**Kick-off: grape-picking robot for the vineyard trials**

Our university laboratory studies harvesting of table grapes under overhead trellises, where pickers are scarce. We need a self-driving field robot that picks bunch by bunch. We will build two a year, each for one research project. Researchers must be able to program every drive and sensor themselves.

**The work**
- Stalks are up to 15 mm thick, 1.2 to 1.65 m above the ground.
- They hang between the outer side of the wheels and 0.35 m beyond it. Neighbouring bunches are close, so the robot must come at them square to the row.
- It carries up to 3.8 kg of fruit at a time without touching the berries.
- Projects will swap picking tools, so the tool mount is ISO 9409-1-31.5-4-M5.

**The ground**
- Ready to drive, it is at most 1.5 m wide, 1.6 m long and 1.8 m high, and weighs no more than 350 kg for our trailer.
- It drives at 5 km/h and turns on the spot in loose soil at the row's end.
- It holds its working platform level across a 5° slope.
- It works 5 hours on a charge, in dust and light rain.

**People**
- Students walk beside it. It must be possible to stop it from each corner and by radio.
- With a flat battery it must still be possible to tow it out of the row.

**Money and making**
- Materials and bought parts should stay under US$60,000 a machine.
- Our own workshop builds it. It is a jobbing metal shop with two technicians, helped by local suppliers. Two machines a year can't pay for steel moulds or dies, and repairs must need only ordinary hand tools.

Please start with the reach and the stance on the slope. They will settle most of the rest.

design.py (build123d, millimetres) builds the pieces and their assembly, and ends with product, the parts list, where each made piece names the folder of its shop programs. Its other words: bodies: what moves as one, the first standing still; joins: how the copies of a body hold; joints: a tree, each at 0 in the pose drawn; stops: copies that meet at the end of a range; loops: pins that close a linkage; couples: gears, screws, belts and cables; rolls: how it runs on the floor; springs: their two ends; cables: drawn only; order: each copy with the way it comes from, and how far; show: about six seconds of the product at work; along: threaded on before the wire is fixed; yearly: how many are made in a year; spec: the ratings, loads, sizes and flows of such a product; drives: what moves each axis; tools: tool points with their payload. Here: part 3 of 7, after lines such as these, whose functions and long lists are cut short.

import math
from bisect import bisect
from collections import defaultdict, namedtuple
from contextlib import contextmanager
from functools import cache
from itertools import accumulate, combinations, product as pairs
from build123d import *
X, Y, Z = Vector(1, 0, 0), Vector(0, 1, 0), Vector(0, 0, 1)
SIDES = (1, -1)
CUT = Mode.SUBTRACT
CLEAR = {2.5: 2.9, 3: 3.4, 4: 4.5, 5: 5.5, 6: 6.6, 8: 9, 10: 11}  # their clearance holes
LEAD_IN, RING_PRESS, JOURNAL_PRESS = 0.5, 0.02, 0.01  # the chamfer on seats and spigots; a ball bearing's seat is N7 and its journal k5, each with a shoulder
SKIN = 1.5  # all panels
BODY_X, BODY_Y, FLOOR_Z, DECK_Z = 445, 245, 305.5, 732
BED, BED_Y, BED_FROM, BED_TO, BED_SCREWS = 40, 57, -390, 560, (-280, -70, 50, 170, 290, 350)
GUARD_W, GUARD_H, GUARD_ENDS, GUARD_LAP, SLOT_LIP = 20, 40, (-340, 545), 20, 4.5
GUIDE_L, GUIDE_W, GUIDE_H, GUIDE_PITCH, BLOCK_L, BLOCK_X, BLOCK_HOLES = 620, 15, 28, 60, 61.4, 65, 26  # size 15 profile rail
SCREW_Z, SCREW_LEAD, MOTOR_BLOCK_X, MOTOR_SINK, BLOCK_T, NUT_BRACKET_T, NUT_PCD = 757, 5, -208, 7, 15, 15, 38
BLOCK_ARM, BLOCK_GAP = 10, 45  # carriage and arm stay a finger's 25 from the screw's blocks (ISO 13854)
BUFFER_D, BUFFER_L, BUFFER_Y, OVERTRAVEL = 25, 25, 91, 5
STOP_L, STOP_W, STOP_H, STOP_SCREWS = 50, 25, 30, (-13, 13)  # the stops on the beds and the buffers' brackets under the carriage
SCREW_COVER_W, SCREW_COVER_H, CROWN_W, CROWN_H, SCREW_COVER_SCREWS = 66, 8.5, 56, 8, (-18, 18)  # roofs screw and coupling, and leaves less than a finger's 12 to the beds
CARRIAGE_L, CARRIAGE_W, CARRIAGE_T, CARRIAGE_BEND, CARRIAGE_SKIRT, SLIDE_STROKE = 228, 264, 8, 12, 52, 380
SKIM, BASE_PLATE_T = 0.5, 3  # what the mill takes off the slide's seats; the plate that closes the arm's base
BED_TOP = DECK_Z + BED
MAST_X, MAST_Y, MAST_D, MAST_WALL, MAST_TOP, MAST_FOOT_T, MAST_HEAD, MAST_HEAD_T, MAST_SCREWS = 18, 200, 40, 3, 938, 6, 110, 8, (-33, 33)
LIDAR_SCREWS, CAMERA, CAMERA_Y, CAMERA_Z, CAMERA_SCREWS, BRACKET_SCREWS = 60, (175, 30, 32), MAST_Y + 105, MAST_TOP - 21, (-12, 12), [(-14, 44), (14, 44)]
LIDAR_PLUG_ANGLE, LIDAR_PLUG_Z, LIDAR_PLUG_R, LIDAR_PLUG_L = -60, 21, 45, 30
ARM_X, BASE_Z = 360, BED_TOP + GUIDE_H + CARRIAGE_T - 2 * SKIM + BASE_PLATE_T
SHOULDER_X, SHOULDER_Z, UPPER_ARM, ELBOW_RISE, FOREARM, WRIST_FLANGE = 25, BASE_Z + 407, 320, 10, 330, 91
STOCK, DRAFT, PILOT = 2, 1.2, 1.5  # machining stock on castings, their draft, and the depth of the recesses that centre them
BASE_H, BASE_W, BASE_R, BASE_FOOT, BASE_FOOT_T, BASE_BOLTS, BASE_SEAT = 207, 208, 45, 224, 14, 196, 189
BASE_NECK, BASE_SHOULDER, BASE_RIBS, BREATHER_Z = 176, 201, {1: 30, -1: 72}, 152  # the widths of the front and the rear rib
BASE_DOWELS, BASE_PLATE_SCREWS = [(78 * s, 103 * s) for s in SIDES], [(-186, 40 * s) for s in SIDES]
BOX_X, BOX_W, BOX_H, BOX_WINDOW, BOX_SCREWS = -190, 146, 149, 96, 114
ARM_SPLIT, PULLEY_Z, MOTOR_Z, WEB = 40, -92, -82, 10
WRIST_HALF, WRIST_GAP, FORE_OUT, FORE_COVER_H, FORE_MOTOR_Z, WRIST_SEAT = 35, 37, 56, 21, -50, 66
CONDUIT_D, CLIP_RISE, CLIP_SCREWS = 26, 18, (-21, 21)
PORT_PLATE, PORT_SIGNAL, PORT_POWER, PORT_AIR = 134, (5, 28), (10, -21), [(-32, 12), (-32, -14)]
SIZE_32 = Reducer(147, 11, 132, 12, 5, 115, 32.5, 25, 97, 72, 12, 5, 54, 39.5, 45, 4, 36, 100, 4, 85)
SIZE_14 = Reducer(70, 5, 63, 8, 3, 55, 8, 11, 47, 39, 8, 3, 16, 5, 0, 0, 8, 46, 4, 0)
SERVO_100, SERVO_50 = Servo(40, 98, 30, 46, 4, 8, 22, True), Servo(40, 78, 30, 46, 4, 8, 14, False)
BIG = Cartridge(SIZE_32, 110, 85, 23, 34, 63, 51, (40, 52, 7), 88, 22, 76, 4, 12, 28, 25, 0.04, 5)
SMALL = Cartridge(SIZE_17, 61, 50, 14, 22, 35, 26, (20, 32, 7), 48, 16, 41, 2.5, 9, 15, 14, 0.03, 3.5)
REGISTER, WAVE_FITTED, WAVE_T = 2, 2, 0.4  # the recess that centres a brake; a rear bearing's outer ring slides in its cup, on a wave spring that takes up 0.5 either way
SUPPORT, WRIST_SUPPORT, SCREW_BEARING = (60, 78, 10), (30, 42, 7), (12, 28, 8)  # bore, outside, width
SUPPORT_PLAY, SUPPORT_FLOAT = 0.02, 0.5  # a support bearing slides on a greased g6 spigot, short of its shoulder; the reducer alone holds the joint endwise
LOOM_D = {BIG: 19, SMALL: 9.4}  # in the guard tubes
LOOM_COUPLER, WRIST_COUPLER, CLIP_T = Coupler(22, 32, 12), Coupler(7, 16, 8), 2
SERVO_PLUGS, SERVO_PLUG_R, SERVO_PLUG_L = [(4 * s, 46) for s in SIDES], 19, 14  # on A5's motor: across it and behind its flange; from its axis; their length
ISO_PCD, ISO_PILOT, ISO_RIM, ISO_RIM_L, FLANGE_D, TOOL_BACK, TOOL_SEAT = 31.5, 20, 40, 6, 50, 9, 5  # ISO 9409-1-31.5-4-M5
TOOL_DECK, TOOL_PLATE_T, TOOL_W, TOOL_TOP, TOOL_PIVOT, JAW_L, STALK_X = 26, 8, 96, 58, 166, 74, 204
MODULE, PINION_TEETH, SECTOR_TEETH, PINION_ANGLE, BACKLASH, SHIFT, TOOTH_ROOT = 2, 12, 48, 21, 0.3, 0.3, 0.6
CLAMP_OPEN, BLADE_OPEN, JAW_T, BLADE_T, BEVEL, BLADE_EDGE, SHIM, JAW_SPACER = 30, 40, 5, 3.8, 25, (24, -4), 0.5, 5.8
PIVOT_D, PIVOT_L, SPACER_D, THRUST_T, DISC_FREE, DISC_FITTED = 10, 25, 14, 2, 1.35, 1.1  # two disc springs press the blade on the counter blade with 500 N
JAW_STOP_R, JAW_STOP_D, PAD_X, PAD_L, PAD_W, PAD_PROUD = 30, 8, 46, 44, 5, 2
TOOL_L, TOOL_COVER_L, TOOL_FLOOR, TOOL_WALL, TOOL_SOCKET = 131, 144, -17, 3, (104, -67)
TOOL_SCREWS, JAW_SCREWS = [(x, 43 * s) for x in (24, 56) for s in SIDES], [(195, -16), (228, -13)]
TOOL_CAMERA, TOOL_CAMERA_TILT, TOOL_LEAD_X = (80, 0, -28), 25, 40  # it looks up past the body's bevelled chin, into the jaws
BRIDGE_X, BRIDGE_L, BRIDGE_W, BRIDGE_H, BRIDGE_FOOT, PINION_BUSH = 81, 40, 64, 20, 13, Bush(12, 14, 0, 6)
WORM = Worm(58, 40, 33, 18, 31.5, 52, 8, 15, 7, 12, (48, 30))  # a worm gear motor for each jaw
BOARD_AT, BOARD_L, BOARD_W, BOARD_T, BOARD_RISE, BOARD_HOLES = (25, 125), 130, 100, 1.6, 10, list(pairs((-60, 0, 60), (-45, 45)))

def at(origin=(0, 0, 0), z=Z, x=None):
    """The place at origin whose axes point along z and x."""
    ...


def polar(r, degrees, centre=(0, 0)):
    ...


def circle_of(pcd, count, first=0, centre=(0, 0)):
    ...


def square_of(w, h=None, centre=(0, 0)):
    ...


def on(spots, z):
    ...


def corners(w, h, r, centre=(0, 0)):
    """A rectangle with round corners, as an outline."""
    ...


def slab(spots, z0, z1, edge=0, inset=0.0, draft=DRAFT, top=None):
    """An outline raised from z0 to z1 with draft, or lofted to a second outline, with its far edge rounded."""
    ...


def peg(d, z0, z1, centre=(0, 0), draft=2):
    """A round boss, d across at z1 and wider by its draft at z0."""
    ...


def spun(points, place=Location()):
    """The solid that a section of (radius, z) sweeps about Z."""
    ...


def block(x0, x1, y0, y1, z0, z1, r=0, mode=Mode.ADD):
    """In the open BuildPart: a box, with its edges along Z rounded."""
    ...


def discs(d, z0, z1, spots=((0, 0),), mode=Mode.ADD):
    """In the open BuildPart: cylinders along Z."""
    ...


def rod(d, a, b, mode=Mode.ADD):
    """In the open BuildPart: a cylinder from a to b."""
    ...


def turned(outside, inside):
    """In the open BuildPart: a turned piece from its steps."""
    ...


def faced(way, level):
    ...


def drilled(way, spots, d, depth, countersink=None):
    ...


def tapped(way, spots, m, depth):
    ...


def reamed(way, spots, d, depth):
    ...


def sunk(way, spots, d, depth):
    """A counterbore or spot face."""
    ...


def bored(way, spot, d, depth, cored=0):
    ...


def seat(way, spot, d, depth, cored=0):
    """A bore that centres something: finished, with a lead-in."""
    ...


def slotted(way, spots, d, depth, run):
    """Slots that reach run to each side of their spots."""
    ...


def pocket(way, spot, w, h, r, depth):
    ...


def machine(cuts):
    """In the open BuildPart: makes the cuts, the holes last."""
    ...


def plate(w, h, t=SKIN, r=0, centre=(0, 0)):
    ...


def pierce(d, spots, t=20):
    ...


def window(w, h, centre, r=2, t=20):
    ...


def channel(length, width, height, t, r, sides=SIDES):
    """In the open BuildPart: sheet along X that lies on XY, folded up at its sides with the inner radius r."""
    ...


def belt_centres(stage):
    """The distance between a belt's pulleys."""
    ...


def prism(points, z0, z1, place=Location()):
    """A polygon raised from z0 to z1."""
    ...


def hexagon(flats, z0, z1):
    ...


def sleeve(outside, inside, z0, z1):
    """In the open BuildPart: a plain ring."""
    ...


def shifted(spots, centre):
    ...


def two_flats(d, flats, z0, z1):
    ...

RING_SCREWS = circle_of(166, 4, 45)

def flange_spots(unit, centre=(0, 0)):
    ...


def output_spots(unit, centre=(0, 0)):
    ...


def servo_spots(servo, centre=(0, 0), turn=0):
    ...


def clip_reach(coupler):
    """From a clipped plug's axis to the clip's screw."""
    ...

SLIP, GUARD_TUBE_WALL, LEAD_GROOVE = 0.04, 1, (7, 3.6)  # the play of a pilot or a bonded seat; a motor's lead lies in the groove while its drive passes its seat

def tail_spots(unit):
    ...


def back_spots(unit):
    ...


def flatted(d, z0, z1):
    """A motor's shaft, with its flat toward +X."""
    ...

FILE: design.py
@cache
def make_reducer_housing(unit):
    top, way = unit.out - PILOT - 1, unit.bore / 2 + 3.2
    with BuildPart() as part:
        add(spun([(way, -unit.depth), (unit.body / 2 - LEAD_IN, -unit.depth), (unit.body / 2, LEAD_IN - unit.depth), (unit.body / 2, 0), (unit.od / 2, 0), (unit.od / 2, unit.flange), (unit.body / 2, unit.flange), (unit.body / 2, top), (unit.out_d / 2 + 0.05, top), (unit.out_d / 2 + 0.05, 2), (way, 2)]))
        pierce(CLEAR[unit.m], flange_spots(unit))
        if unit.back_pcd:
            discs(unit.back_m, -unit.depth, 8 - unit.depth, back_spots(unit), CUT)
        if unit.back_pilot:  # centres a motor's cup
            r, tip = unit.back_pilot / 2, -unit.depth - 3
            add(spun([(r - 1.75, -unit.depth), (r - 1.75, tip), (r - LEAD_IN, tip), (r, tip + LEAD_IN), (r, -unit.depth)]))
        if unit.tail < unit.depth:  # a servo's pilot enters here
            discs(SERVO_50.pilot + SLIP, -unit.depth, -unit.tail + 0.2, mode=CUT)
    return part.part


@cache
def make_reducer_output(unit):
    with BuildPart() as part:
        turned([(unit.out_d, 2.05, unit.out)], [(unit.bore + 6.1, 2.05, unit.out)])
        discs(unit.out_m, unit.out - 8, unit.out, output_spots(unit), CUT)
    return part.part


@cache
def make_reducer_input(unit):
    """The wave generator's hollow shaft."""
    with BuildPart() as part:
        discs(unit.bore + 6, -unit.tail, unit.out - 1)
        if unit.tail_pcd:
            discs(unit.shaft, -unit.tail, -unit.depth - 0.1)
            discs(unit.tail_m, -unit.tail, -unit.depth - 0.1, tail_spots(unit), CUT)
            add(spun([(0, -unit.tail), (unit.bore / 2 + 0.3, -unit.tail), (unit.bore / 2, 0.3 - unit.tail), (unit.bore / 2, unit.out), (0, unit.out)]), mode=CUT)
        else:
            add(flatted(unit.bore, -unit.tail, unit.out), mode=CUT)
    return part.part


@cache
def make_inner_ring(bearing):
    bore, outside, width = bearing
    with BuildPart() as part:
        sleeve(bore + 0.32 * (outside - bore), bore, 0, width)
        sleeve(bore + 0.6 * (outside - bore), bore, width / 3, 2 * width / 3)
        chamfer(part.edges().filter_by(GeomType.CIRCLE).group_by(SortBy.RADIUS)[0], 0.3)
    return part.part


@cache
def make_outer_ring(bearing):
    bore, outside, width = bearing
    with BuildPart() as part:
        sleeve(outside, bore + 0.32 * (outside - bore) + 0.1, 0, width)
        discs(bore + 0.6 * (outside - bore) + 0.1, width / 3 - 0.05, 2 * width / 3 + 0.05, mode=CUT)  # their groove
        chamfer(part.edges().filter_by(GeomType.CIRCLE).group_by(SortBy.RADIUS)[-1], 0.3)
    return part.part


Stations = namedtuple("Stations", "winding stack stack_end floor lip back rim encoder end")


def stations(unit):
    """Where the parts of a frameless drive lie behind its reducer."""
    winding = 2 - unit.reducer.tail
    stack, floor = winding - (unit.winding - unit.stack) / 2, winding - unit.winding - 1.5
    lip = floor - unit.bearing[2] - WAVE_FITTED
    back = lip - 3
    return Stations(winding, stack, stack - unit.stack, floor, lip, back, back - REGISTER, back - unit.brake_l, back - unit.brake_l - unit.encoder_l)


def cup_steps(unit):
    z, face = stations(unit), -unit.reducer.depth
    return [(unit.od, z.rim, face)], [(unit.brake + SLIP, z.rim, z.back), (unit.bearing[1] - 6, z.back, z.lip), (unit.bearing[1] + SUPPORT_PLAY, z.lip, z.floor),
                                      (unit.stator - 3, z.floor, z.stack_end), (unit.stator + SLIP, z.stack_end, face)]


def lead_z(unit):
    return (stations(unit).stack_end + stations(unit).floor) / 2


def lead_bush(unit):
    """Its diameter, and the radii between which it lies in the cup's wall."""
    return unit.lead + 1.5, unit.stator / 2 - 1.5, unit.od / 2 - LEAD_GROOVE[1]


def lead_cuts(unit):
    (d, inner, outer), run = lead_bush(unit), (lead_z(unit) - stations(unit).rim) / 2
    return [slotted(-X, [(-unit.od / 2, 0, lead_z(unit) - run)], *LEAD_GROOVE, Z * run), drilled(-X, [(-outer, 0, lead_z(unit))], d, outer - inner + 0.5)]


def cup_cuts(unit):
    z, reducer = stations(unit), unit.reducer
    return [*[drilled(way, on(back_spots(reducer), face), CLEAR[reducer.back_m], (2 - z.rim - reducer.depth) / 2) for way, face in ((-Z, z.rim), (Z, -reducer.depth))],
            tapped(-Z, on(circle_of(unit.brake_pcd, 3, 0), z.back), unit.m, z.floor - z.back + 2)]


def shaft_steps(unit):
    z, tail, bore = stations(unit), -unit.reducer.tail, unit.bearing[0]
    lip, end, start = z.floor - unit.bearing[2], z.end + 2, tail + unit.reducer.bore // 2
    return [(bore - 2 - SLIP, end, lip), (bore + JOURNAL_PRESS, lip, z.floor), (bore + 3, z.floor, z.stack_end), (unit.rotor - SLIP, z.stack_end, z.stack), (unit.rotor + 3, z.stack, tail), (unit.reducer.bore + unit.press, tail, start)], [(unit.bore, end, start)]


def motor_cup(unit):
    with BuildPart() as part:
        turned(*cup_steps(unit))
        machine(lead_cuts(unit) + cup_cuts(unit))
    return part.part


def rotor_shaft(unit):
    with BuildPart() as part:
        turned(*shaft_steps(unit))
    return part.part


def guard_length(unit):
    return WEB + unit.reducer.out - stations(unit).end


def guard_cuts(unit):
    """Both mouths are countersunk for the leads."""
    bore = unit.guard - 2 * GUARD_TUBE_WALL
    return [drilled(way, [(0, 0, z)], bore, 2, bore + 2 * LEAD_IN) for way, z in ((Z, 0), (-Z, -guard_length(unit)))]


def guard_tube(unit):
    with BuildPart() as part:
        sleeve(unit.guard, unit.guard - 2 * GUARD_TUBE_WALL, -guard_length(unit), 0)
        machine(guard_cuts(unit))
    return part.part


@cache
def make_large_motor_cup():
    return motor_cup(BIG)


@cache
def make_small_motor_cup():
    return motor_cup(SMALL)


@cache
def make_large_rotor_shaft():
    return rotor_shaft(BIG)


@cache
def make_small_rotor_shaft():
    return rotor_shaft(SMALL)


@cache
def make_large_guard_tube():
    return guard_tube(BIG)


@cache
def make_small_guard_tube():
    return guard_tube(SMALL)


@cache
def make_lead_bush(unit):
    d, inner, outer = lead_bush(unit)
    with BuildPart() as part:
        sleeve(d + SLIP, unit.lead + 0.1, inner, outer)
    return part.part


@cache
def make_loom_bush(unit):
    """Grips the taped loom in the guard tube's mouth, so that the joint twists it only inside the tube and behind it."""
    with BuildPart() as part:
        sleeve(unit.guard - 2 * GUARD_TUBE_WALL + SLIP, LOOM_D[unit], -10, 0)
        sleeve(unit.guard - 0.5, LOOM_D[unit], 0, 2)
    return part.part


@cache
def make_wave_spring(unit):
    """Four waves, drawn 0.3 into the ring that they press."""
    rise = (WAVE_FITTED + 0.3 - WAVE_T) / 2
    rim = lambda d, first: Edge.make_spline([(*polar(d / 2, a), rise * (1 - math.cos(math.radians(4 * a)))) for a in range(first, first + 181, 5)], [Vector(*polar(1, first + 90)), Vector(*polar(1, first - 90))])
    with BuildPart() as part:
        add([Solid.extrude(Face.make_surface_from_curves(rim(unit.bearing[1] - 6, first), rim(unit.bearing[1] - 0.5, first)), Z * WAVE_T) for first in (0, 180)])
    return part.part


@cache
def make_stator(unit):
    z = stations(unit)
    with BuildPart() as part:
        sleeve(unit.stator, unit.gap, z.stack_end, z.stack)
        chamfer(part.edges().filter_by(GeomType.CIRCLE), 0.3)
        sleeve(unit.stator - 5, unit.gap + 1, z.winding - unit.winding, z.winding)
    return part.part


@cache
def make_rotor(unit):
    z = stations(unit)
    with BuildPart() as part:
        sleeve(unit.gap - 1, unit.rotor, z.stack_end, z.stack)
        chamfer(part.edges().filter_by(GeomType.CIRCLE), 0.3)
    return part.part


def ring_unit(unit, z0, z1):
    """In the open BuildPart: the housing of a brake or encoder, with room for its disc."""
    sleeve(unit.brake, unit.bearing[0] + 2, z0, z1)
    discs(unit.brake_pcd - 2 * unit.m, z0 + 2, z0 + 6, mode=CUT)
    discs(CLEAR[unit.m], z0, z1, circle_of(unit.brake_pcd, 3), CUT)


def encoder_lip(unit, play):
    """The ring by which an encoder's head is centred on its brake."""
    z, inner, outer = stations(unit).encoder, (unit.brake + play) / 2 - 1, unit.brake / 2
    return spun([(inner, z), (outer, z), (outer, z + PILOT - 5 * play), (inner, z + PILOT - 5 * play)])


def ring_disc(unit, z0, z1):
    sleeve(unit.bearing[0] + 1.6, unit.bearing[0] - 2, z0 + 2, z1 - 1)
    sleeve(unit.brake_pcd - 2 * unit.m - 1, unit.bearing[0], z0 + 2.3, z0 + 5.7)


@cache
def make_brake_magnet(unit):
    with BuildPart() as part:
        ring_unit(unit, stations(unit).encoder, stations(unit).back)
        add(encoder_lip(unit, 0), mode=CUT)
    return part.part


@cache
def make_brake_disc(unit):
    with BuildPart() as part:
        ring_disc(unit, stations(unit).encoder, stations(unit).back)
    return part.part


@cache
def make_encoder_head(unit):
    with BuildPart() as part:
        ring_unit(unit, stations(unit).end, stations(unit).encoder)
        add(encoder_lip(unit, SLIP))
    return part.part


@cache
def make_encoder_disc(unit):
    with BuildPart() as part:
        ring_disc(unit, stations(unit).end, stations(unit).encoder)
    return part.part


def servo_body(servo, z0, z1):
    flats = min(servo.square, servo.pcd - 2 * servo.m)
    return prism(circle_of(flats / math.cos(math.pi / 8), 8, 22.5), z0, z1)


def servo_flange(servo):
    return 8 if servo.square > 40 else 6


@cache
def make_servo_case(servo):
    """The flange's face lies on XY, and the shaft points to +Z."""
    with BuildPart() as part:
        add(prism(square_of(servo.square), -servo_flange(servo), 0) & peg(1.34 * servo.square, -10, 0, draft=0))
        add(servo_body(servo, -servo.length + 42, -servo_flange(servo)))
        discs(servo.pilot, 0, 2.5)
        discs(servo.m if servo.tapped else CLEAR[servo.m], -servo_flange(servo), 0, servo_spots(servo), CUT)
        discs(servo.shaft + 0.05, -servo.length, 3, mode=CUT)
        discs(servo.square / 2 + 1, -servo.length + 46, -10, mode=CUT)
    return part.part


@cache
def make_servo_rotor(servo):
    with BuildPart() as part:
        add(flatted(servo.shaft, 3, servo.reach))
        discs(servo.shaft, -servo.length + 43, 3)
        discs(servo.square / 2, -servo.length + 46.1, -10.1)
    return part.part


@cache
def make_servo_brake(servo):
    with BuildPart() as part:
        add(servo_body(servo, -servo.length + 16, -servo.length + 42))
    return part.part


@cache
def make_servo_encoder(servo):
    with BuildPart() as part:
        add(spun([(0, -servo.length), (0.4 * servo.square, -servo.length), (0.46 * servo.square, 3 - servo.length), (0.46 * servo.square, 16 - servo.length), (0, 16 - servo.length)]))
    return part.part


def pitch_r(stage, teeth):
    return teeth * stage.pitch / math.tau


def belt_lean(stage):
    return math.asin((pitch_r(stage, stage.large) - pitch_r(stage, stage.small)) / belt_centres(stage))


def belt_point(stage, s, h):
    """The point s along the belt from the top of the large pulley, and h outside its pitch line."""
    r1, r2, c, a = pitch_r(stage, stage.large), pitch_r(stage, stage.small), belt_centres(stage), belt_lean(stage)
    run, wrap = c * math.cos(a), r2 * (math.pi - 2 * a)
    if s < run:
        return Vector((r1 + h) * math.sin(a) + s * math.cos(a), (r1 + h) * math.cos(a) - s * math.sin(a))
    if s < run + wrap:
        return Vector(*polar(r2 + h, 90 - math.degrees(a + (s - run) / r2), (c, 0)))
    if (s := s - run - wrap) < run:
        return Vector(c + (r2 + h) * math.sin(a) - s * math.cos(a), -(r2 + h) * math.cos(a) - s * math.sin(a))
    return Vector(*polar(r1 + h, math.degrees(a - (s - run) / r1) - 90))


def pulley_turns(stage):
    """How the large and the small pulley are turned, so that their grooves take the belt's teeth."""
    a, top = belt_lean(stage), stage.angle + 90
    run = belt_centres(stage) * math.cos(a)
    return top - math.degrees(a - stage.pitch / 2 / pitch_r(stage, stage.large)), top - math.degrees(a + (stage.pitch / 2 - run) / pitch_r(stage, stage.small))

def toothed(point, count, half, depth):
    """A closed wire of round HTD teeth; point(k, along, below) lies beside tooth k."""
    edges = []
    for k in range(count):
        edges += [Edge.make_three_point_arc(point(k, -half, 0), point(k, 0, depth), point(k, half, 0)), Edge.make_line(point(k, half, 0), point((k + 1) % count, -half, 0))]
    return Wire(edges)


@cache
def make_belt(stage):
    p, (r1, r2), a, c = stage.pitch, (pitch_r(stage, n) + 0.24 * stage.pitch for n in (stage.large, stage.small)), belt_lean(stage), belt_centres(stage)
    with BuildPart() as part:
        add(slab([(0, 0, r1), (c, 0, r2)], 1.5, 1.5 + stage.width, draft=0))
        inside = toothed(lambda k, along, below: belt_point(stage, (k + 0.5) * p + along, -0.11 * p - below), stage.teeth, 0.33 * p, 0.38 * p)
        extrude(Face(inside), 2 * stage.width, dir=Z, mode=CUT)
    return part.part


def pulley(stage, teeth):
    """In the open BuildPart: teeth between two flanges, from z = 0 up."""
    p, r, width = stage.pitch, pitch_r(stage, teeth), stage.width + 3
    extrude(Face(toothed(lambda k, along, below: Vector(*polar(r - 0.115 * p - below, math.degrees((k * p + along) / r))), teeth, 0.38 * p, 0.42 * p)), width, dir=Z)
    for z in (0, width - 1):
        discs(2 * r + 3, z, z + 1)


@cache
def make_large_pulley(stage, unit):
    with BuildPart() as part:
        pulley(stage, stage.large)
        sleeve(unit.shaft + 4, unit.shaft + SLIP, -1, 0)
        pierce(unit.bore, [(0, 0)])
        pierce(CLEAR[unit.tail_m], tail_spots(unit))
    return part.part


def pulley_hub(stage, servo):
    """The hub's diameter, its end, and the set screw's size and height."""
    m = 4 if servo.shaft > 10 else 3
    return servo.shaft + 4 * m - 2, stage.width + 3 + 2 * m - 2, m, stage.width + 2 + m


@cache
def make_small_pulley(stage, servo):
    d, end, m, z = pulley_hub(stage, servo)
    with BuildPart() as part:
        pulley(stage, stage.small)
        discs(d, stage.width + 3, end)
        discs(servo.shaft + 0.02, 0, end, mode=CUT)
        rod(m, (0, 0, z), (d, 0, z), CUT)
    return part.part


@cache
def make_base_ring():
    with BuildPart() as part:
        sleeve(BASE_NECK, SIZE_32.body + 4, 0, 2)
        pierce(CLEAR[3], RING_SCREWS)
    return part.part


@cache
def make_connector_plate():
    with BuildPart() as part:
        plate(PORT_PLATE, PORT_PLATE, 3, 6)
        pierce(CLEAR[4], square_of(BOX_SCREWS))
        pierce(ARM_SOCKET.d + 0.3, [PORT_SIGNAL])
        pierce(POWER_SOCKET.d + 0.3, [PORT_POWER])
        pierce(16.2, PORT_AIR)
    return part.part


@cache
def make_conduit_clip():
    """The conduit runs along Y."""
    with BuildPart() as part:
        plate(2 * CLIP_SCREWS[1] + 10, 12, 4, 3)
        add(slab([(0, CLIP_RISE, CONDUIT_D / 2 + 3), (-8, 3, 3), (8, 3, 3)], -6, 6, draft=0).moved(at(z=-Y)))
        rod(CONDUIT_D + 0.4, (0, -7, CLIP_RISE), (0, 7, CLIP_RISE), CUT)
        fillet(part.edges().filter_by(GeomType.CIRCLE).filter_by(lambda edge: abs(edge.radius - CONDUIT_D / 2 - 0.2) < 0.01), 2)  # no rib catches in its mouths
        pierce(CLEAR[4], [(k, 0) for k in CLIP_SCREWS], 5)
    return part.part


@cache
def make_coupler_half(coupler):
    """Along Z from the mating face; its tail clamps the leads."""
    r, end = coupler.d / 2, coupler.half
    with BuildPart() as part:
        add(spun([(0, 0), (r - 0.3, 0), (r, 0.3), (r, 0.8 * end), (0.9 * r, end), (0, end)]))
    return part.part


@cache
def make_cable_clip(coupler):
    """A P-clip that lies on XY; what it holds runs along Y."""
    r, half = coupler.d / 2 + CLIP_T, coupler.clip / 2
    with BuildPart() as part:
        rod(2 * r, (0, -half, r), (0, half, r))
        block(0, clip_reach(coupler) + 4, -half, half, 0, CLIP_T)
        rod(coupler.d, (0, -half, r), (0, half, r), CUT)
        pierce(CLEAR[3], [(clip_reach(coupler), 0)], CLIP_T + 1)
    return part.part


@cache
def make_servo_plug():
    """On the side of a 40 mm servo, which lies toward -Z."""
    with BuildPart() as part:
        add(spun([(0, 0), (WRIST_COUPLER.d / 2, 0), (WRIST_COUPLER.d / 2, SERVO_PLUG_L - 4), (2.8, SERVO_PLUG_L), (0, SERVO_PLUG_L)]))
    return part.part


FLANGE_T = WRIST_FLANGE - WRIST_SEAT - SIZE_14.out
FLANGE_FOOT = FLANGE_T - ISO_RIM_L  # the heads of its screws lie in the foot, behind the rim
ISO_SCREWS, ISO_DOWEL = circle_of(ISO_PCD, 4, 45), (ISO_PCD / 2, 0)
FLANGE_STEPS = [(FLANGE_D + 2, -PILOT, FLANGE_FOOT - 5), (FLANGE_D, FLANGE_FOOT - 5, FLANGE_FOOT), (ISO_RIM, FLANGE_FOOT, FLANGE_T)], [(SIZE_14.out_d + SLIP, -PILOT, 0), (ISO_PILOT + 0.02, 0, FLANGE_T)]  # ISO 9409-1-31.5-4-M5
FLANGE_CUTS = [sunk(Z, on(output_spots(SIZE_14), FLANGE_T), 6, ISO_RIM_L + 4), drilled(Z, on(output_spots(SIZE_14), FLANGE_FOOT - 4), CLEAR[3], FLANGE_FOOT - 3), tapped(Z, on(ISO_SCREWS, FLANGE_T), 5, FLANGE_T + 2), reamed(Z, on([ISO_DOWEL], FLANGE_T), 5, FLANGE_T + 1)]


@cache
def make_tool_flange():
    with BuildPart() as part:
        turned(*FLANGE_STEPS)
        machine(FLANGE_CUTS)
    return part.part


# ---------------------------------------------------------------- Cross slide and mast

GUIDE_X = ARM_X - SLIDE_STROKE / 2
GUIDE_HOLES = [GUIDE_PITCH * (k - 4.5) for k in range(10)]
BLOCK_REACH = SLIDE_STROKE / 2 + BLOCK_X + BLOCK_L / 2 + BLOCK_GAP  # from the rails' middle to the bearing blocks
GUARD_Y, GUARD_Z = BODY_Y - GUARD_W / 2, BED_TOP - GUARD_LAP + GUARD_H / 2
SLOT_8, SLOT_6 = [(4.1, 0), (4.1, SLOT_LIP), (10, SLOT_LIP), (10, 6.5), (4.25, 12.25)], [(3.1, 0), (3.1, 1.8), (5.5, 1.8), (5.5, 3), (2.6, 6)]  # half width and depth


def profile(w, h, slot, core):
    """The outline and the core holes of a slotted aluminium profile of square cells."""
    cells = lambda length: [min(w, h) * (k + 0.5) - length / 2 for k in range(round(length / min(w, h)))]
    points = []
    for quarter, (length, out) in enumerate(((w, h / 2), (h, w / 2)) * 2):
        side = [(1.5 - length / 2, -out)]
        for middle in cells(length):
            side += [(middle - u, v - out) for u, v in slot] + [(middle + u, v - out) for u, v in slot[::-1]]
        points += [tuple(Vector(p).rotate(Axis.Z, 90 * quarter))[:2] for p in side + [(length / 2 - 1.5, -out)]]
    return points, [circle_of(core, 8, 22.5, centre) for centre in pairs(cells(w), cells(h))]


BED_SECTION, GUARD_SECTION = profile(BED, BED, SLOT_8, 7), profile(GUARD_W, GUARD_H, SLOT_6, 4.1)
GUARD_CORES = (-GUARD_H / 4, GUARD_H / 4)


def extrusion(section, z0, z1):
    points, holes = section
    add(prism(points, z0, z1))
    add([prism(hole, z0, z1) for hole in holes], mode=CUT)


BED_SINK = 13
BED_CUTS = [sunk(Y, [(0, BED / 2, x) for x in BED_SCREWS], 11, BED_SINK), drilled(Y, [(0, BED / 2 - BED_SINK, x) for x in BED_SCREWS], CLEAR[6], BED - BED_SINK + 1)]
END_BAR_CUTS = [*[pocket(-Y, (0, -GUARD_H / 2, s * BED_Y), 2 * GUARD_W + 4, BED + 0.4, 6, GUARD_LAP) for s in SIDES],
                drilled(-Y, [(0, GUARD_LAP - GUARD_H / 2, s * BED_Y) for s in SIDES], CLEAR[6], GUARD_H - GUARD_LAP + 1),
                drilled(X, [(GUARD_W / 2, y, s * GUARD_Y) for y in GUARD_CORES for s in SIDES], CLEAR[5], GUARD_W + 1)]
SIDE_BAR_L = GUARD_ENDS[1] - GUARD_ENDS[0] - GUARD_W
SIDE_BAR_CUTS = [tapped(Z * s, [(0, y, s * SIDE_BAR_L / 2) for y in GUARD_CORES], 5, 14) for s in SIDES]


@cache
def make_bed_profile():
    with BuildPart() as part:
        extrusion(BED_SECTION, BED_FROM, BED_TO)
        machine(BED_CUTS)
    return part.part


@cache
def make_end_bar():
    with BuildPart() as part:
        extrusion(GUARD_SECTION, -BODY_Y, BODY_Y)
        machine(END_BAR_CUTS)
    return part.part


@cache
def make_side_bar():
    with BuildPart() as part:
        extrusion(GUARD_SECTION, -SIDE_BAR_L / 2, SIDE_BAR_L / 2)
        machine(SIDE_BAR_CUTS)
    return part.part


@cache
def make_end_cap():
    with BuildPart() as part:
        plate(GUARD_W, GUARD_H, 4, 1.5)
        add([prism(hole, -5, 0) for hole in GUARD_SECTION[1]])  # its ribbed pegs as they lie squeezed
    return part.part


@cache
def make_slot_nut(m):
    with BuildPart() as part:
        half = [(3.9, 1.2), (3.9, 0), (6.75, 0), (6.75, -4), (4.35, -6.4)]
        add(prism(half + [(-u, v) for u, v in half[::-1]], -8, 14, at(z=X)))
        discs(m, -7, 2, mode=CUT)
    return part.part


def guide_section(play):
    half = [(7.5, 0), (7.5, 8), (6, 9.5), (6, 11), (7.5, 12.5), (7.5, GUIDE_W + play)]
    return [(u + play, v) for u, v in half] + [(-u - play, v) for u, v in half[::-1]]


@cache
def make_guide_rail():
    with BuildPart() as part:
        add(prism(guide_section(0), -GUIDE_L / 2, GUIDE_L / 2, at(z=X)))
        pierce(CLEAR[4], [(x, 0) for x in GUIDE_HOLES])
        discs(7.5, GUIDE_W - 5.3, GUIDE_W, [(x, 0) for x in GUIDE_HOLES], CUT)
    return part.part


@cache
def make_rail_cap():
    with BuildPart() as part:
        discs(7.5 + SLIP, -1.2, -0.1)
    return part.part


@cache
def make_guide_block():
    with BuildPart() as part:
        block(-BLOCK_L / 2, BLOCK_L / 2, -16.5, 16.5, 4.3, GUIDE_H - 1)
        block(-20, 20, -17, 17, 4.3, GUIDE_H)
        add(prism(guide_section(0.02), -BLOCK_L, BLOCK_L, at(z=X)), mode=CUT)
        discs(4, GUIDE_H - 6, GUIDE_H, square_of(BLOCK_HOLES), CUT)
    return part.part


ARM_LOW, ARM_TOP, NUT_BRACKET_TOP, BLOCK_SINK = BED_TOP - SCREW_Z, BED_TOP + BLOCK_ARM - SCREW_Z, BED_TOP + GUIDE_H - SCREW_Z, 3.5
CROWN_TOP = ARM_TOP + CROWN_H


def cross_block():
    """In the open BuildPart: a T that hangs between the beds, about the ball screw's axis."""
    block(-BED_Y - BED / 2, BED_Y + BED / 2, ARM_LOW - SKIM, ARM_TOP, 0, BLOCK_T, 2)
    block(BED / 2 + 2 - BED_Y, BED_Y - BED / 2 - 2, DECK_Z + 2 - SCREW_Z, ARM_LOW + 4, 0, BLOCK_T, 2)
    block(-CROWN_W / 2, CROWN_W / 2, ARM_LOW, CROWN_TOP, 0, BLOCK_T, 2)  # the screw's cover lies on it


@cache
def cross_block_blank():
    with BuildPart() as part:
        cross_block()
    return part.part


BLOCK_BOLTS = [(s * BED_Y, ARM_TOP, BLOCK_T / 2) for s in SIDES]
BLOCK_CUTS = [*[pocket(-Y, (s * (BED_Y + 4), ARM_LOW - SKIM, BLOCK_T / 2), BED + 10, BLOCK_T + 14, 6, SKIM) for s in SIDES],
              sunk(Y, BLOCK_BOLTS, 12, BLOCK_SINK), drilled(Y, [(x, y - BLOCK_SINK, z) for x, y, z in BLOCK_BOLTS], CLEAR[6], BLOCK_ARM - BLOCK_SINK + 1)]
BEARING_BLOCK_CUTS = [bored(Z, (0, 0, BLOCK_T), SCREW_BEARING[1] - 5, BLOCK_T + 1), seat(Z, (0, 0, BLOCK_T), SCREW_BEARING[1] - RING_PRESS, SCREW_BEARING[2], SCREW_BEARING[1] - 5), *BLOCK_CUTS,
                      tapped(Y, [(x, CROWN_TOP, BLOCK_T / 2) for x in SCREW_COVER_SCREWS], 4, 9)]
MOTOR_BLOCK_CUTS = [pocket(-Z, (0, 0, 0), SERVO_100.square + 6, 2 * CROWN_TOP + 14, 6, MOTOR_SINK),  # the shaft stands out so far that a key reaches both of the coupling's screws
                    seat(-Z, (0, 0, MOTOR_SINK), SERVO_100.pilot + SLIP, BLOCK_T - MOTOR_SINK + 1), drilled(-Z, on(servo_spots(SERVO_100), MOTOR_SINK), CLEAR[4], BLOCK_T - MOTOR_SINK + 1), *BLOCK_CUTS]


@cache
def make_bearing_block():
    with BuildPart() as part:
        cross_block()
        machine(BEARING_BLOCK_CUTS)
    return part.part


@cache
def make_motor_block():
    with BuildPart() as part:
        cross_block()
        machine(MOTOR_BLOCK_CUTS)
    return part.part


NUT_SCREWS, NUT_BOLTS, NUT_BRACKET_W, NUT_BRACKET_LOW = circle_of(NUT_PCD, 4, 45), (-41.5, 41.5), 68, 20
NUT_FLOAT = 0.4  # the nut finds its place on the screw at the stroke's end, and is then tightened
NUT_BRACKET_CUTS = [seat(Z, (0, 0, NUT_BRACKET_T), 28 + NUT_FLOAT, NUT_BRACKET_T + 1), tapped(Z, on(NUT_SCREWS, NUT_BRACKET_T), 5, NUT_BRACKET_T + 2),
                    faced(Y, NUT_BRACKET_TOP), tapped(Y, [(x, NUT_BRACKET_TOP, NUT_BRACKET_T / 2) for x in NUT_BOLTS], 6, 15)]


@cache
def nut_bracket_blank():
    """A fork that reaches round the screw's cover, between it and the rails."""
    outer, inner, floor, top = BED_Y - GUIDE_W / 2 - 1.5, SCREW_COVER_W / 2 + 2, CROWN_TOP + SKIN - SCREW_COVER_H - 2, NUT_BRACKET_TOP + 2 * SKIM
    half = [(NUT_BRACKET_W / 2, -NUT_BRACKET_LOW), (NUT_BRACKET_W / 2, ARM_LOW + 1.5), (outer, ARM_LOW + 1.5), (outer, top), (inner, top), (inner, floor)]
    with BuildPart() as part:
        with BuildSketch() as sketch:
            Polygon(*half, *[(-x, y) for x, y in half[::-1]], align=None)
            fillet(sketch.vertices().filter_by(lambda corner: corner.Y < top), 2)
        extrude(amount=NUT_BRACKET_T)
    return part.part


@cache
def make_nut_bracket():
    with BuildPart() as part:
        add(nut_bracket_blank())
        machine(NUT_BRACKET_CUTS)
    return part.part


SCREW_END = MOTOR_BLOCK_X - BLOCK_T + MOTOR_SINK + SERVO_100.reach + 2 - GUIDE_X


@cache
def make_ball_screw():
    with BuildPart() as part:
        discs(16, -BLOCK_REACH, BLOCK_REACH)
        discs(SCREW_BEARING[0], SCREW_END, 0)
        discs(SCREW_BEARING[0] + JOURNAL_PRESS, -BLOCK_REACH - SCREW_BEARING[2], BLOCK_REACH + SCREW_BEARING[2])
    return part.part


@cache
def make_ball_nut():
    with BuildPart() as part:
        add(two_flats(48, 40, 0, 10).rotate(Axis.Z, 90))
        discs(28, -32, 0)
        discs(16.05, -32, 10, mode=CUT)
        pierce(CLEAR[5], NUT_SCREWS)
    return part.part


@cache
def make_coupling():
    with BuildPart() as part:
        add(spun([(4, -13), (13, -13), (13, -4), (11, -4), (11, 4), (13, 4), (13, 13), (6, 13), (6, 0), (4, 0)]))
    return part.part


@cache
def make_buffer():
    with BuildPart() as part:
        add(spun([*shank(6, 12), (BUFFER_D / 2, 0), (BUFFER_D / 2, BUFFER_L - 2), (BUFFER_D / 2 - 2, BUFFER_L), (0, BUFFER_L)]))
    return part.part


BUFFER_DROP = GUIDE_H + BED / 2  # from the carriage down to the beds' side slots
BUFFER_BRACKET_CUTS = [faced(Z, BUFFER_DROP), tapped(Z, [(x, 0, BUFFER_DROP) for x in STOP_SCREWS], 6, 15)]
BUFFER_THREADS = [tapped(X * s, [(s * STOP_L / 2, 0, 0)], 6, 14) for s in SIDES]
SLIDE_STOP_CUTS = [drilled(Z, [(x, 0, STOP_W) for x in STOP_SCREWS], CLEAR[6], STOP_W + 1)]


@cache
def buffer_bracket_blank():
    """About the axis of its two buffers."""
    with BuildPart() as part:
        block(-STOP_L / 2, STOP_L / 2, -STOP_W / 2, STOP_W / 2, -STOP_H / 2, BUFFER_DROP + 2 * SKIM)
    return part.part


@cache
def make_buffer_bracket():
    with BuildPart() as part:
        add(buffer_bracket_blank())
        machine(BUFFER_BRACKET_CUTS + BUFFER_THREADS)
    return part.part


@cache
def make_slide_stop():
    with BuildPart() as part:
        plate(STOP_L, STOP_H, STOP_W)
        machine(SLIDE_STOP_CUTS)
    return part.part


SCREW_COVER_ENDS = (MOTOR_BLOCK_X - BLOCK_T, GUIDE_X + BLOCK_REACH + BLOCK_T)
SCREW_COVER_X = sum(SCREW_COVER_ENDS) / 2
SCREW_COVER_HOLES = list(pairs([GUIDE_X + s * (BLOCK_REACH + BLOCK_T / 2) - SCREW_COVER_X for s in SIDES], SCREW_COVER_SCREWS))


@cache
def make_screw_cover():
    """Upside down."""
    with BuildPart() as part:
        channel(SCREW_COVER_ENDS[1] - SCREW_COVER_ENDS[0], SCREW_COVER_W, SCREW_COVER_H, SKIN, SKIN)
        pierce(CLEAR[4] + 0.5, SCREW_COVER_HOLES)
    return part.part


BLOCK_SPOTS = list(pairs((-BLOCK_X, BLOCK_X), (-BED_Y, BED_Y)))
BLOCK_SCREWS = [spot for centre in BLOCK_SPOTS for spot in square_of(BLOCK_HOLES, centre=centre)]
HANGER_SCREWS = [*pairs((0,), NUT_BOLTS), *pairs(STOP_SCREWS, (-BUFFER_Y, BUFFER_Y))]  # of the brackets of nut and buffers
CARRIAGE_CUTS = [pocket(Z, (0, 0, CARRIAGE_T), CARRIAGE_L + 24, 2 * BUFFER_Y + STOP_W + 4, 11, SKIM), faced(-Z, SKIM),  # the seats of the guide blocks and of the arm, after folding
                 tapped(-Z, on(square_of(BASE_BOLTS), SKIM), 8, CARRIAGE_T + 3), reamed(-Z, [(x, -y, SKIM) for x, y in BASE_DOWELS], 6, CARRIAGE_T + 1),
                 drilled(-Z, on(BLOCK_SCREWS, SKIM), CLEAR[4], CARRIAGE_T + 1, 9), drilled(-Z, on(HANGER_SCREWS, SKIM), CLEAR[6], CARRIAGE_T + 1, 13.5)]


@cache
def carriage_blank():
    """Upside down."""
    with BuildPart() as part:
        channel(CARRIAGE_L, CARRIAGE_W, CARRIAGE_SKIRT, CARRIAGE_T, CARRIAGE_BEND)
    return part.part


@cache
def make_carriage():
    with BuildPart() as part:
        add(carriage_blank())
        machine(CARRIAGE_CUTS)
    return part.part


@cache
def make_mast_foot():
    with BuildPart() as part:
        plate(2 * MAST_SCREWS[1] + 18, MAST_D + 14, MAST_FOOT_T, 6)
        pierce(CLEAR[6], [(x, 0) for x in MAST_SCREWS])
    return part.part


MAST_L = MAST_TOP - DECK_Z - MAST_FOOT_T
MAST_DRAIN_D, MAST_DRAIN_Z = 5, 8  # just above the foot's weld, for the rain that the slot lets in
MAST_CUTS = [slotted(-Y, [(0, -MAST_D / 2, MAST_L - 62)], 12, 5, Z * 14), drilled(-Y, [(0, -MAST_D / 2, MAST_L - 26)], 12, 5), drilled(Y, [(0, MAST_D / 2, MAST_DRAIN_Z)], MAST_DRAIN_D, MAST_WALL + 1)]


@cache
def make_mast_tube():
    with BuildPart() as part:
        sleeve(MAST_D, MAST_D - 2 * MAST_WALL, 0, MAST_L)
        machine(MAST_CUTS)
    return part.part


MAST_HEAD_CUTS = [tapped(Z, on(BRACKET_SCREWS, MAST_HEAD_T), 4, MAST_HEAD_T + 2), drilled(Z, on(square_of(LIDAR_SCREWS), MAST_HEAD_T), CLEAR[4], MAST_HEAD_T + 1)]


@cache
def mast_head_blank():
    with BuildPart() as part:
        plate(MAST_HEAD, MAST_HEAD, MAST_HEAD_T, 6)
    return part.part


@cache
def make_mast_head():
    with BuildPart() as part:
        add(mast_head_blank())
        machine(MAST_HEAD_CUTS)
    return part.part


@cache
def make_camera_bracket():
    """Hangs from the mast's head, whose underside lies on XY."""
    front, low = CAMERA_Y - MAST_Y, CAMERA_Z - MAST_TOP
    with BuildPart() as part:
        block(-24, 24, 36, front, -6, 0)
        block(-24, 24, front - 5, front, low - 12, 0)
        for s in SIDES:
            add(prism([(54, -6), (front, low - 12), (front, -6)], s * 22 - 2, s * 22 + 2, at(z=X)))
        discs(CLEAR[4], -7, 1, BRACKET_SCREWS, CUT)
        for x in CAMERA_SCREWS:
            rod(CLEAR[3], (x, front - 6, low), (x, front + 1, low), CUT)
    return part.part


@cache
def make_stereo_camera():
    """Its back lies on XY, and it looks along +Z."""
    w, depth, h = CAMERA
    with BuildPart() as part:
        add(slab(corners(w, h, 8), 0, depth, 2, draft=0))
        discs(18, depth - 2, depth, [(60 * s, 0) for s in SIDES], CUT)
        discs(3, 0, 7, [(x, 0) for x in CAMERA_SCREWS], CUT)
    return part.part


LIDAR_PORT = Rot(0, 0, LIDAR_PLUG_ANGLE) * at((0, 0, LIDAR_PLUG_Z), X)


def finned(d, z0, z1):
    discs(d - 10, z0, z1)
    add([prism(square_of(8, 3, (d / 2 - 4, 0)), z0, z1, Rot(0, 0, 15 * k)) for k in range(24)])


@cache
def make_lidar_base():
    with BuildPart() as part:
        plate(LIDAR_SCREWS + 28, LIDAR_SCREWS + 28, 8, 14)
        finned(88, 8, 36)
        add(peg(16, 30, LIDAR_PLUG_R, draft=0).moved(LIDAR_PORT))
        discs(4, 0, 7, square_of(LIDAR_SCREWS), CUT)
    return part.part


@cache
def make_lidar_window():
    with BuildPart() as part:
        discs(84, 36, 70)
    return part.part


@cache
def make_lidar_cap():
    with BuildPart() as part:
        discs(90, 70, 75)
        finned(94, 75, 91)
        discs(44, 91, 97)
        add([prism(square_of(26, 3, (34, 0)), 91, 97, Rot(0, 0, 15 * k)) for k in range(24)])
    return part.part


@cache
def make_lidar_plug():
    with BuildPart() as part:
        add(spun([(0, 0), (7.5, 0), (7.5, 12), (6.5, 13), (6.5, 22), (4, LIDAR_PLUG_L), (0, LIDAR_PLUG_L)]))
    return part.part


# ---------------------------------------------------------------- Tool

PINIONS = {name: polar(MODULE * (PINION_TEETH + SECTOR_TEETH) / 2, 180 - s * PINION_ANGLE, (TOOL_PIVOT, 0)) for name, s in (("clamp", 1), ("blade", -1))}
PLATE_TOP, JAW_FROM, JAW_TO, JAW_STOP = TOOL_DECK + TOOL_PLATE_T, TOOL_PIVOT + 20, TOOL_PIVOT + JAW_L, (TOOL_PIVOT - JAW_STOP_R, 0)
BLADE_Z = PLATE_TOP + JAW_SPACER + BLADE_T
WORM_HOLES, WORM_TAGS = square_of(*WORM.holes, (WORM.end - WORM.length / 2, 0)), [0.33 * WORM.can * s for s in SIDES]
WORM_SCREWS, WORM_SINK, WORM_BACK = [spot for centre in PINIONS.values() for spot in shifted(WORM_HOLES, centre)], 3, WORM.end - WORM.length - WORM.can_l
BRIDGE_SCREWS, BRIDGE_DOWELS = ([(BRIDGE_X + BRIDGE_FOOT / 2, y * s) for s in SIDES] for y in (25, 14))
DEPTH_CAMERA, DEPTH_CAMERA_SCREWS = Pos(TOOL_CAMERA) * Rot(0, -TOOL_CAMERA_TILT, 0), [(0, 10 * s) for s in SIDES]
RUNNING = 0.03  # the play of ground bores and journals


def gear(teeth, shift, first=0, count=None):
    """The face of involute teeth, the first of which points along first; with count, a sector of so many."""
    r, press, step = MODULE * teeth / 2, math.radians(20), 360 / teeth
    base, tip, root = r * math.cos(press), r + MODULE * (1 + shift), r - MODULE * (1.25 - shift)
    involute = lambda angle: math.tan(angle) - angle
    half = lambda radius: math.degrees((MODULE * (math.pi / 2 + 2 * shift * math.tan(press)) - BACKLASH / 2) / (2 * r) + involute(press) - involute(math.acos(min(base / radius, 1))))
    low, edges = base if base > root + MODULE / 4 else root, []
    for k in range(count or teeth):
        flank = lambda s, k=k: [Vector(*polar(radius, first + k * step + s * half(radius))) for radius in (root, low, (low + tip) / 2, tip)]
        up, down, onward = flank(-1), flank(1), flank(-1, k + 1)
        edges += [Edge.make_three_point_arc(*up[1:]), Edge.make_line(up[3], down[3]), Edge.make_three_point_arc(*down[:0:-1]), Edge.make_line(down[0], onward[0])]
        edges += [Edge.make_line(*side[:2]) for side in (up, down) if low > root]
    if count:
        edges += [Edge.make_line(onward[0], (0, 0)), Edge.make_line((0, 0), polar(root, first - half(root)))]
    return Face(Wire.combine(edges)[0])


@cache
def make_tool_body():
    half, chin = TOOL_W / 2, (19, 14)
    with BuildPart() as part:
        block(0, TOOL_L, -half, half, TOOL_FLOOR, TOOL_DECK, 2)
        add(peg(FLANGE_D + 2, 0, TOOL_BACK, draft=0).moved(at(z=X)).split(Plane.XY, Keep.BOTTOM))
        rod(ISO_PILOT - 0.3, (-4, 0, 0), (0, 0, 0))
        add(slab(corners(23, 34, 3), 0, 20, draft=0).moved(DEPTH_CAMERA))  # the camera's seat
        block(TOOL_BACK, TOOL_L + 1, TOOL_WALL - half, half - TOOL_WALL, TOOL_FLOOR + TOOL_WALL, TOOL_DECK, 1, CUT)
        add(prism([(TOOL_L - chin[0], TOOL_FLOOR), (TOOL_L, TOOL_FLOOR), (TOOL_L, TOOL_FLOOR + chin[1])], -half, half, at(z=-Y)), mode=CUT)
        block(TOOL_L - chin[0] + 2, TOOL_L, TOOL_WALL - half, half - TOOL_WALL, TOOL_FLOOR, 0, mode=CUT)
        for x, y in TOOL_SCREWS:
            block(x - 6, x + 6, y - 5, y + 5, TOOL_FLOOR, TOOL_DECK, 2)
        discs(3.3, TOOL_DECK - 14, TOOL_DECK, TOOL_SCREWS, CUT)
        for d, z in ((CLEAR[3], 0), (6.4, TOOL_WALL)):
            add([peg(d, z, 22, spot, 0).moved(DEPTH_CAMERA) for spot in DEPTH_CAMERA_SCREWS], mode=CUT)
        block(TOOL_LEAD_X - 11, TOOL_LEAD_X + 11, -6, 6, TOOL_FLOOR, 0, 3, CUT)  # passes the camera's USB 3 Micro-B plug, moulded 16 x 8
        for d, (v, w) in [*[(CLEAR[5], spot) for spot in ISO_SCREWS], (5.3, ISO_DOWEL)]:
            rod(d, (-5, v, w), (TOOL_BACK + 1, v, w), CUT)
        for v, w in ISO_SCREWS:  # the heads are sunk, clear of the motors' tags
            rod(10.5, (TOOL_SEAT, v, w), (TOOL_L, v, w), CUT)
    return part.part


def gland_ear(z0, z1, edge=0, inset=0):
    """The ear of plate and cover, into which the socket for the conduit's plug screws."""
    x, y = TOOL_SOCKET
    return slab([(x, y, 18), (x, 6 - TOOL_W / 2, 18)], z0, z1, edge, inset, draft=0)


@cache
def make_tool_cover():
    start, wall, ridge = 8, 2.5, BRIDGE_X - 6  # set back and sloped, so that the wrist can fold right up
    rim = corners(TOOL_COVER_L - start, TOOL_W, 6, ((start + TOOL_COVER_L) / 2, 0))
    slope = lambda inset: Plane((ridge, 0, TOOL_TOP - inset), z_dir=(-0.18, 0, 1))
    with BuildPart() as room:
        add(slab(rim, PLATE_TOP, TOOL_TOP - wall, inset=wall, draft=0).split(slope(wall), Keep.BOTTOM))
        add(gland_ear(PLATE_TOP, TOOL_TOP - wall, inset=wall))
        block(TOOL_L, TOOL_COVER_L, wall - TOOL_W / 2, TOOL_W / 2 - wall, PLATE_TOP, BLADE_Z + BLADE_T + 1.5)  # the levers' mouth
        discs(14, PLATE_TOP, TOOL_TOP, TOOL_SCREWS, CUT)
    with BuildPart() as part:
        add(slab(rim, PLATE_TOP, TOOL_TOP, 3, draft=0).split(slope(0), Keep.BOTTOM))
        add(gland_ear(PLATE_TOP, TOOL_TOP, 3))
        add(room.part, mode=CUT)
        discs(CLEAR[4], PLATE_TOP, TOOL_TOP, TOOL_SCREWS, CUT)
        add([slab([(x, y, 4.5), (x, 2 * y, 4.5)], PLATE_TOP + 4, TOOL_TOP, draft=0) for x, y in TOOL_SCREWS], mode=CUT)
    return part.part


TOOL_PLATE_CUTS = [
    sunk(Z, on(WORM_SCREWS, TOOL_PLATE_T), 8.5, WORM_SINK),
    drilled(Z, on(WORM_SCREWS, TOOL_PLATE_T - WORM_SINK), CLEAR[4], TOOL_PLATE_T - WORM_SINK + 1),
    drilled(Z, on(TOOL_SCREWS, TOOL_PLATE_T), CLEAR[4], TOOL_PLATE_T + 1),
    *[tapped(Z, on(spots, TOOL_PLATE_T), m, TOOL_PLATE_T + 3) for m, spots in ((4, BRIDGE_SCREWS), (5, JAW_SCREWS), (25, [TOOL_SOCKET]))],
    *[reamed(Z, on(spots, TOOL_PLATE_T), d, TOOL_PLATE_T + 1) for d, spots in ((4, BRIDGE_DOWELS), (JAW_STOP_D, [JAW_STOP]), (PIVOT_D, [(TOOL_PIVOT, 0)]), (PINION_BUSH.od, PINIONS.values()))],
]
FINGER = [(JAW_FROM, -27), (JAW_TO, -20), (JAW_TO, -6), (JAW_TO - 3, -PAD_PROUD), (JAW_FROM, -PAD_PROUD)]


@cache
def tool_plate_blank():
    half = TOOL_W / 2
    with BuildPart() as part:
        with BuildSketch() as sketch:
            Polygon((0, -half), (TOOL_COVER_L, -half), *FINGER[:2], (JAW_TO, -4), (JAW_FROM - 2, -4), (JAW_FROM - 2, 14), (TOOL_COVER_L, half), (0, half), align=None)
            fillet(sketch.vertices(), 5)
        extrude(amount=TOOL_PLATE_T)
        add(gland_ear(0, TOOL_PLATE_T))
        window(54, 66, (TOOL_LEAD_X, 0), 5)  # the leads go down here
    return part.part


@cache
def make_tool_plate():
    with BuildPart() as part:
        add(tool_plate_blank())
        machine(TOOL_PLATE_CUTS)
    return part.part


def jaw_pad(z0, z1):
    """Its face lies on XZ, and its back is a dovetail."""
    return slab([(s * (PAD_L / 2 - 0.5 + flare), y, 0.5) for s, flare, y in ((-1, 0, 0.5), (1, 0, 0.5), (1, 1, PAD_W - 0.5), (-1, 1, PAD_W - 0.5))], z0, z1, draft=0)


FIXED_PAD = Pos(TOOL_PIVOT + PAD_X, 0) * Rot(0, 0, 180)


@cache
def make_jaw_pad():
    with BuildPart() as part:
        add(jaw_pad(0, JAW_T))
    return part.part


@cache
def make_fixed_jaw():
    """Ground to the spacer's length, so that the counter blade lies flat on both."""
    with BuildPart() as part:
        add(prism([(JAW_FROM - 3, FINGER[0][1]), *FINGER[1:4], (JAW_FROM - 3, -PAD_PROUD)], 0, JAW_SPACER))
        add(jaw_pad(0, JAW_SPACER).moved(FIXED_PAD), mode=CUT)
        pierce(CLEAR[5], JAW_SCREWS)
    return part.part


def nooks(part):
    """The sharp inside corners along Z, at which a piece would crack in the quench."""
    turn = lambda edge: Vector.get_angle(*[face.normal_at(edge.center()) for face in part.faces() if edge in face.edges()])
    return [edge for edge in part.edges().filter_by(Axis.Z) if turn(edge) > 5 and edge.is_interior]


@cache
def counter_blade_blank():
    with BuildPart() as part:
        add(prism([(TOOL_PIVOT, -18), *FINGER[:4], (TOOL_PIVOT, -PAD_PROUD)], 0, BLADE_T))
        discs(2 * (JAW_FROM - TOOL_PIVOT), 0, BLADE_T, [(TOOL_PIVOT, 0)])  # the land on which the blade rides at every angle
        fillet(nooks(part), 2)
        pierce(CLEAR[5], JAW_SCREWS)
    return part.part


@cache
def make_counter_blade():
    with BuildPart() as part:
        add(counter_blade_blank())
        pierce(PIVOT_D, [(TOOL_PIVOT, 0)])
    return part.part


def lever(jaw, thickness, hub, pinion, swing):
    """In the open BuildPart: a jaw, closed along X. Behind its pivot are its teeth, and the slot whose ends meet the stop pin."""
    step, play = 360 / SECTOR_TEETH, 0.4
    short = math.degrees(play / 2 / JAW_STOP_R)
    extrude(gear(SECTOR_TEETH, -SHIFT, pinion - swing - 1.5 * step, int(swing / step) + 4), thickness, dir=Z)
    add(slab([(0, 0, hub / 2), *[(*polar(JAW_STOP_R, 180 - swing * f), JAW_STOP_D + 2) for f in (1, 0.5, 0)]], 0, thickness, draft=0))
    add(prism(jaw, 0, thickness))
    with BuildSketch() as slot:
        SlotArc(Edge.make_circle(JAW_STOP_R, start_angle=180 - swing + short, end_angle=180 - short), JAW_STOP_D + play)
    extrude(slot.sketch, thickness, dir=Z, mode=CUT)


@cache
def clamp_blank():
    with BuildPart() as part:
        lever([(0, PAD_PROUD), (JAW_L - 3, PAD_PROUD), (JAW_L, 6), (JAW_L, 11), (30, 18), (0, 11)], JAW_T, 26, 180 - PINION_ANGLE, CLAMP_OPEN)
        fillet(nooks(part), TOOTH_ROOT)
        add(jaw_pad(0, JAW_T).moved(Pos(PAD_X, 0)), mode=CUT)
    return part.part


@cache
def make_clamp_jaw():
    with BuildPart() as part:
        add(clamp_blank())
        pierce(SPACER_D, [(0, 0)])
    return part.part


@cache
def blade_blank():
    with BuildPart() as part:
        lever([(0, BLADE_EDGE[1]), (JAW_L, BLADE_EDGE[1]), (JAW_L, 6), (40, 17), (0, 14)], BLADE_T, 34, 180 + PINION_ANGLE, BLADE_OPEN)
        fillet(nooks(part), TOOTH_ROOT)
    return part.part


@cache
def make_blade():
    x, y = BLADE_EDGE
    with BuildPart() as part:
        add(blade_blank())
        pierce(PIVOT_D, [(0, 0)])
        add(prism([(y, 0), (y + BLADE_T / math.tan(math.radians(BEVEL)), BLADE_T), (y, BLADE_T)], x, JAW_L + 1, at(z=X)), mode=CUT)
    return part.part


JAW_SPACER_STEPS = [(SPACER_D - 0.05, 0, JAW_SPACER)], [(PIVOT_D, 0, JAW_SPACER)]


@cache
def make_jaw_spacer():
    """The clamp jaw turns on it, free of the blade's springs."""
    with BuildPart() as part:
        turned(*JAW_SPACER_STEPS)
    return part.part


BRIDGE_ROOM = BRIDGE_H - PINION_BUSH.length
BRIDGE_CUTS = [
    sunk(Z, on(BRIDGE_SCREWS, BRIDGE_H), 8, PINION_BUSH.length + 1),
    drilled(Z, on(BRIDGE_SCREWS, BRIDGE_ROOM - 1), CLEAR[4], BRIDGE_ROOM),
    pocket(-Z, (BRIDGE_X + BRIDGE_FOOT + BRIDGE_L / 2, 0, 0), BRIDGE_L, BRIDGE_W + 14, 6, BRIDGE_ROOM),
    reamed(-Z, on(PINIONS.values(), BRIDGE_ROOM), PINION_BUSH.od, PINION_BUSH.length + 1),
    reamed(-Z, on(BRIDGE_DOWELS, 0), 4.03, 7),
]


@cache
def bridge_blank():
    with BuildPart() as part:
        block(BRIDGE_X, BRIDGE_X + BRIDGE_L, -BRIDGE_W / 2, BRIDGE_W / 2, 0, BRIDGE_H)
    return part.part


@cache
def make_pinion_bridge():
    with BuildPart() as part:
        add(bridge_blank())
        machine(BRIDGE_CUTS)
    return part.part


@cache
def make_pinion_bush():
    with BuildPart() as part:
        sleeve(PINION_BUSH.od + SLIP, PINION_BUSH.bore, 0, PINION_BUSH.length)  # oversize for its H7 bore
    return part.part

@cache
def make_worm_case():
    """Its mounting face lies on XY, and its motor toward -X."""
    rim = corners(WORM.length, WORM.width, 3, (WORM.end - WORM.length / 2, 0))
    with BuildPart() as part:
        add([slab(rim, z0, z1, inset=inset, draft=0) for z0, z1, inset in ((-WORM.height, -2.4, 0), (-2.4, -2, 0.4), (-2, 0, 0))])
        discs(13, 0, 1)
        discs(4, -6, 0, WORM_HOLES, CUT)
        discs(WORM.shaft + 0.1, 0.5 - WORM.height, 1, mode=CUT)
    return part.part


@cache
def make_worm_motor():
    axis = lambda x: (WORM_BACK + x, 0, -WORM.height / 2)
    with BuildPart() as part:
        rod(WORM.can, axis(0), axis(WORM.can_l))
        fillet(part.faces().sort_by(Axis.X)[0].edges(), 1.5)
        rod(0.4 * WORM.can, axis(-2.4), axis(0))
    return part.part


@cache
def make_worm_tags():
    z = -WORM.height / 2
    with BuildPart() as part:
        for y in WORM_TAGS:
            block(WORM_BACK - 8, WORM_BACK, y - 0.25, y + 0.25, z - 1.4, z + 1.4)
            rod(1.2, (WORM_BACK - 4, y - 1, z), (WORM_BACK - 4, y + 1, z), CUT)
    return part.part


@cache
def make_worm_output():
    with BuildPart() as part:
        discs(WORM.shaft, 0.55 - WORM.height, WORM.reach)
        chamfer(part.edges().filter_by(GeomType.CIRCLE), 0.4)
        block(WORM.flat - WORM.shaft / 2, WORM.shaft, -WORM.shaft, WORM.shaft, WORM.reach - WORM.flat_l, WORM.reach, mode=CUT)
    return part.part


JOURNAL_L, PINION_FACE, PINION_PLAY, PINION_HOLE = 5, 6.6, 0.2, 5.8
PINION_L = 2 * JOURNAL_L + BRIDGE_ROOM - 2 * PINION_PLAY
PINION_STEPS = [(PINION_BUSH.bore - RUNNING, 0, JOURNAL_L), (MODULE * (PINION_TEETH + 2 + 2 * SHIFT), JOURNAL_L, JOURNAL_L + PINION_FACE),
                (18, JOURNAL_L + PINION_FACE, PINION_L - JOURNAL_L), (PINION_BUSH.bore - RUNNING, PINION_L - JOURNAL_L, PINION_L)], [(PINION_HOLE, 0, PINION_L)]


@cache
def make_pinion():
    """It runs in a bush at each end, so the motor's shaft bears torque only. The blade's is the clamp's, upside down."""
    tips, z0, z1 = PINION_STEPS[0][1]
    with BuildPart() as part:
        turned(*PINION_STEPS)
        add(peg(tips + 2, z0, z1, draft=0) - Solid.extrude(Pos(0, 0, z0) * gear(PINION_TEETH, SHIFT), Z * PINION_FACE), mode=CUT)
        add(peg(WORM.shaft + SLIP, 0, PINION_L, draft=0).split(Plane.YZ.offset(WORM.flat - (WORM.shaft - SLIP) / 2), Keep.BOTTOM), mode=CUT)
    return part.part


@cache
def make_depth_camera():
    """Hangs under XY, and looks along +X."""
    with BuildPart() as part:
        add(slab(corners(42, 42, 6, (0, -21)), -11.5, 11.5, 1.5, draft=0).moved(at(z=X)))
        add([peg(8, 10.5, 12, (9 * s, -21), 0).moved(at(z=X)) for s in SIDES], mode=CUT)
        discs(3, -6, 0, DEPTH_CAMERA_SCREWS, CUT)
    return part.part


@cache
def make_shoulder_screw():
    r = (PIVOT_D - RUNNING) / 2
    with BuildPart() as part:
        add(spun([*shank(8, 13), (r, 0), (r, PIVOT_L), (8, PIVOT_L), (8, PIVOT_L + 7), (0, PIVOT_L + 7)]))
        add(hexagon(5, PIVOT_L + 3, PIVOT_L + 7), mode=CUT)
    return part.part


@cache
def make_disc_spring():
    """Unloaded."""
    with BuildPart() as part:
        add(spun([(10, 0), (10, 0.8), (5.1, DISC_FREE), (5.1, DISC_FREE - 0.8)]))
    return part.part


@cache
def make_shim(bore, outside, thickness):
    with BuildPart() as part:
        sleeve(outside, bore, 0, thickness)
    return part.part


# ---------------------------------------------------------------- Electric units. What sits in a panel has its bearing face at z = 0 and its front toward +Z


@cache
def make_levelling_board():
    with BuildPart() as part:
        plate(BOARD_L, BOARD_W, BOARD_T)
        pierce(3.2, BOARD_HOLES)
    return part.part
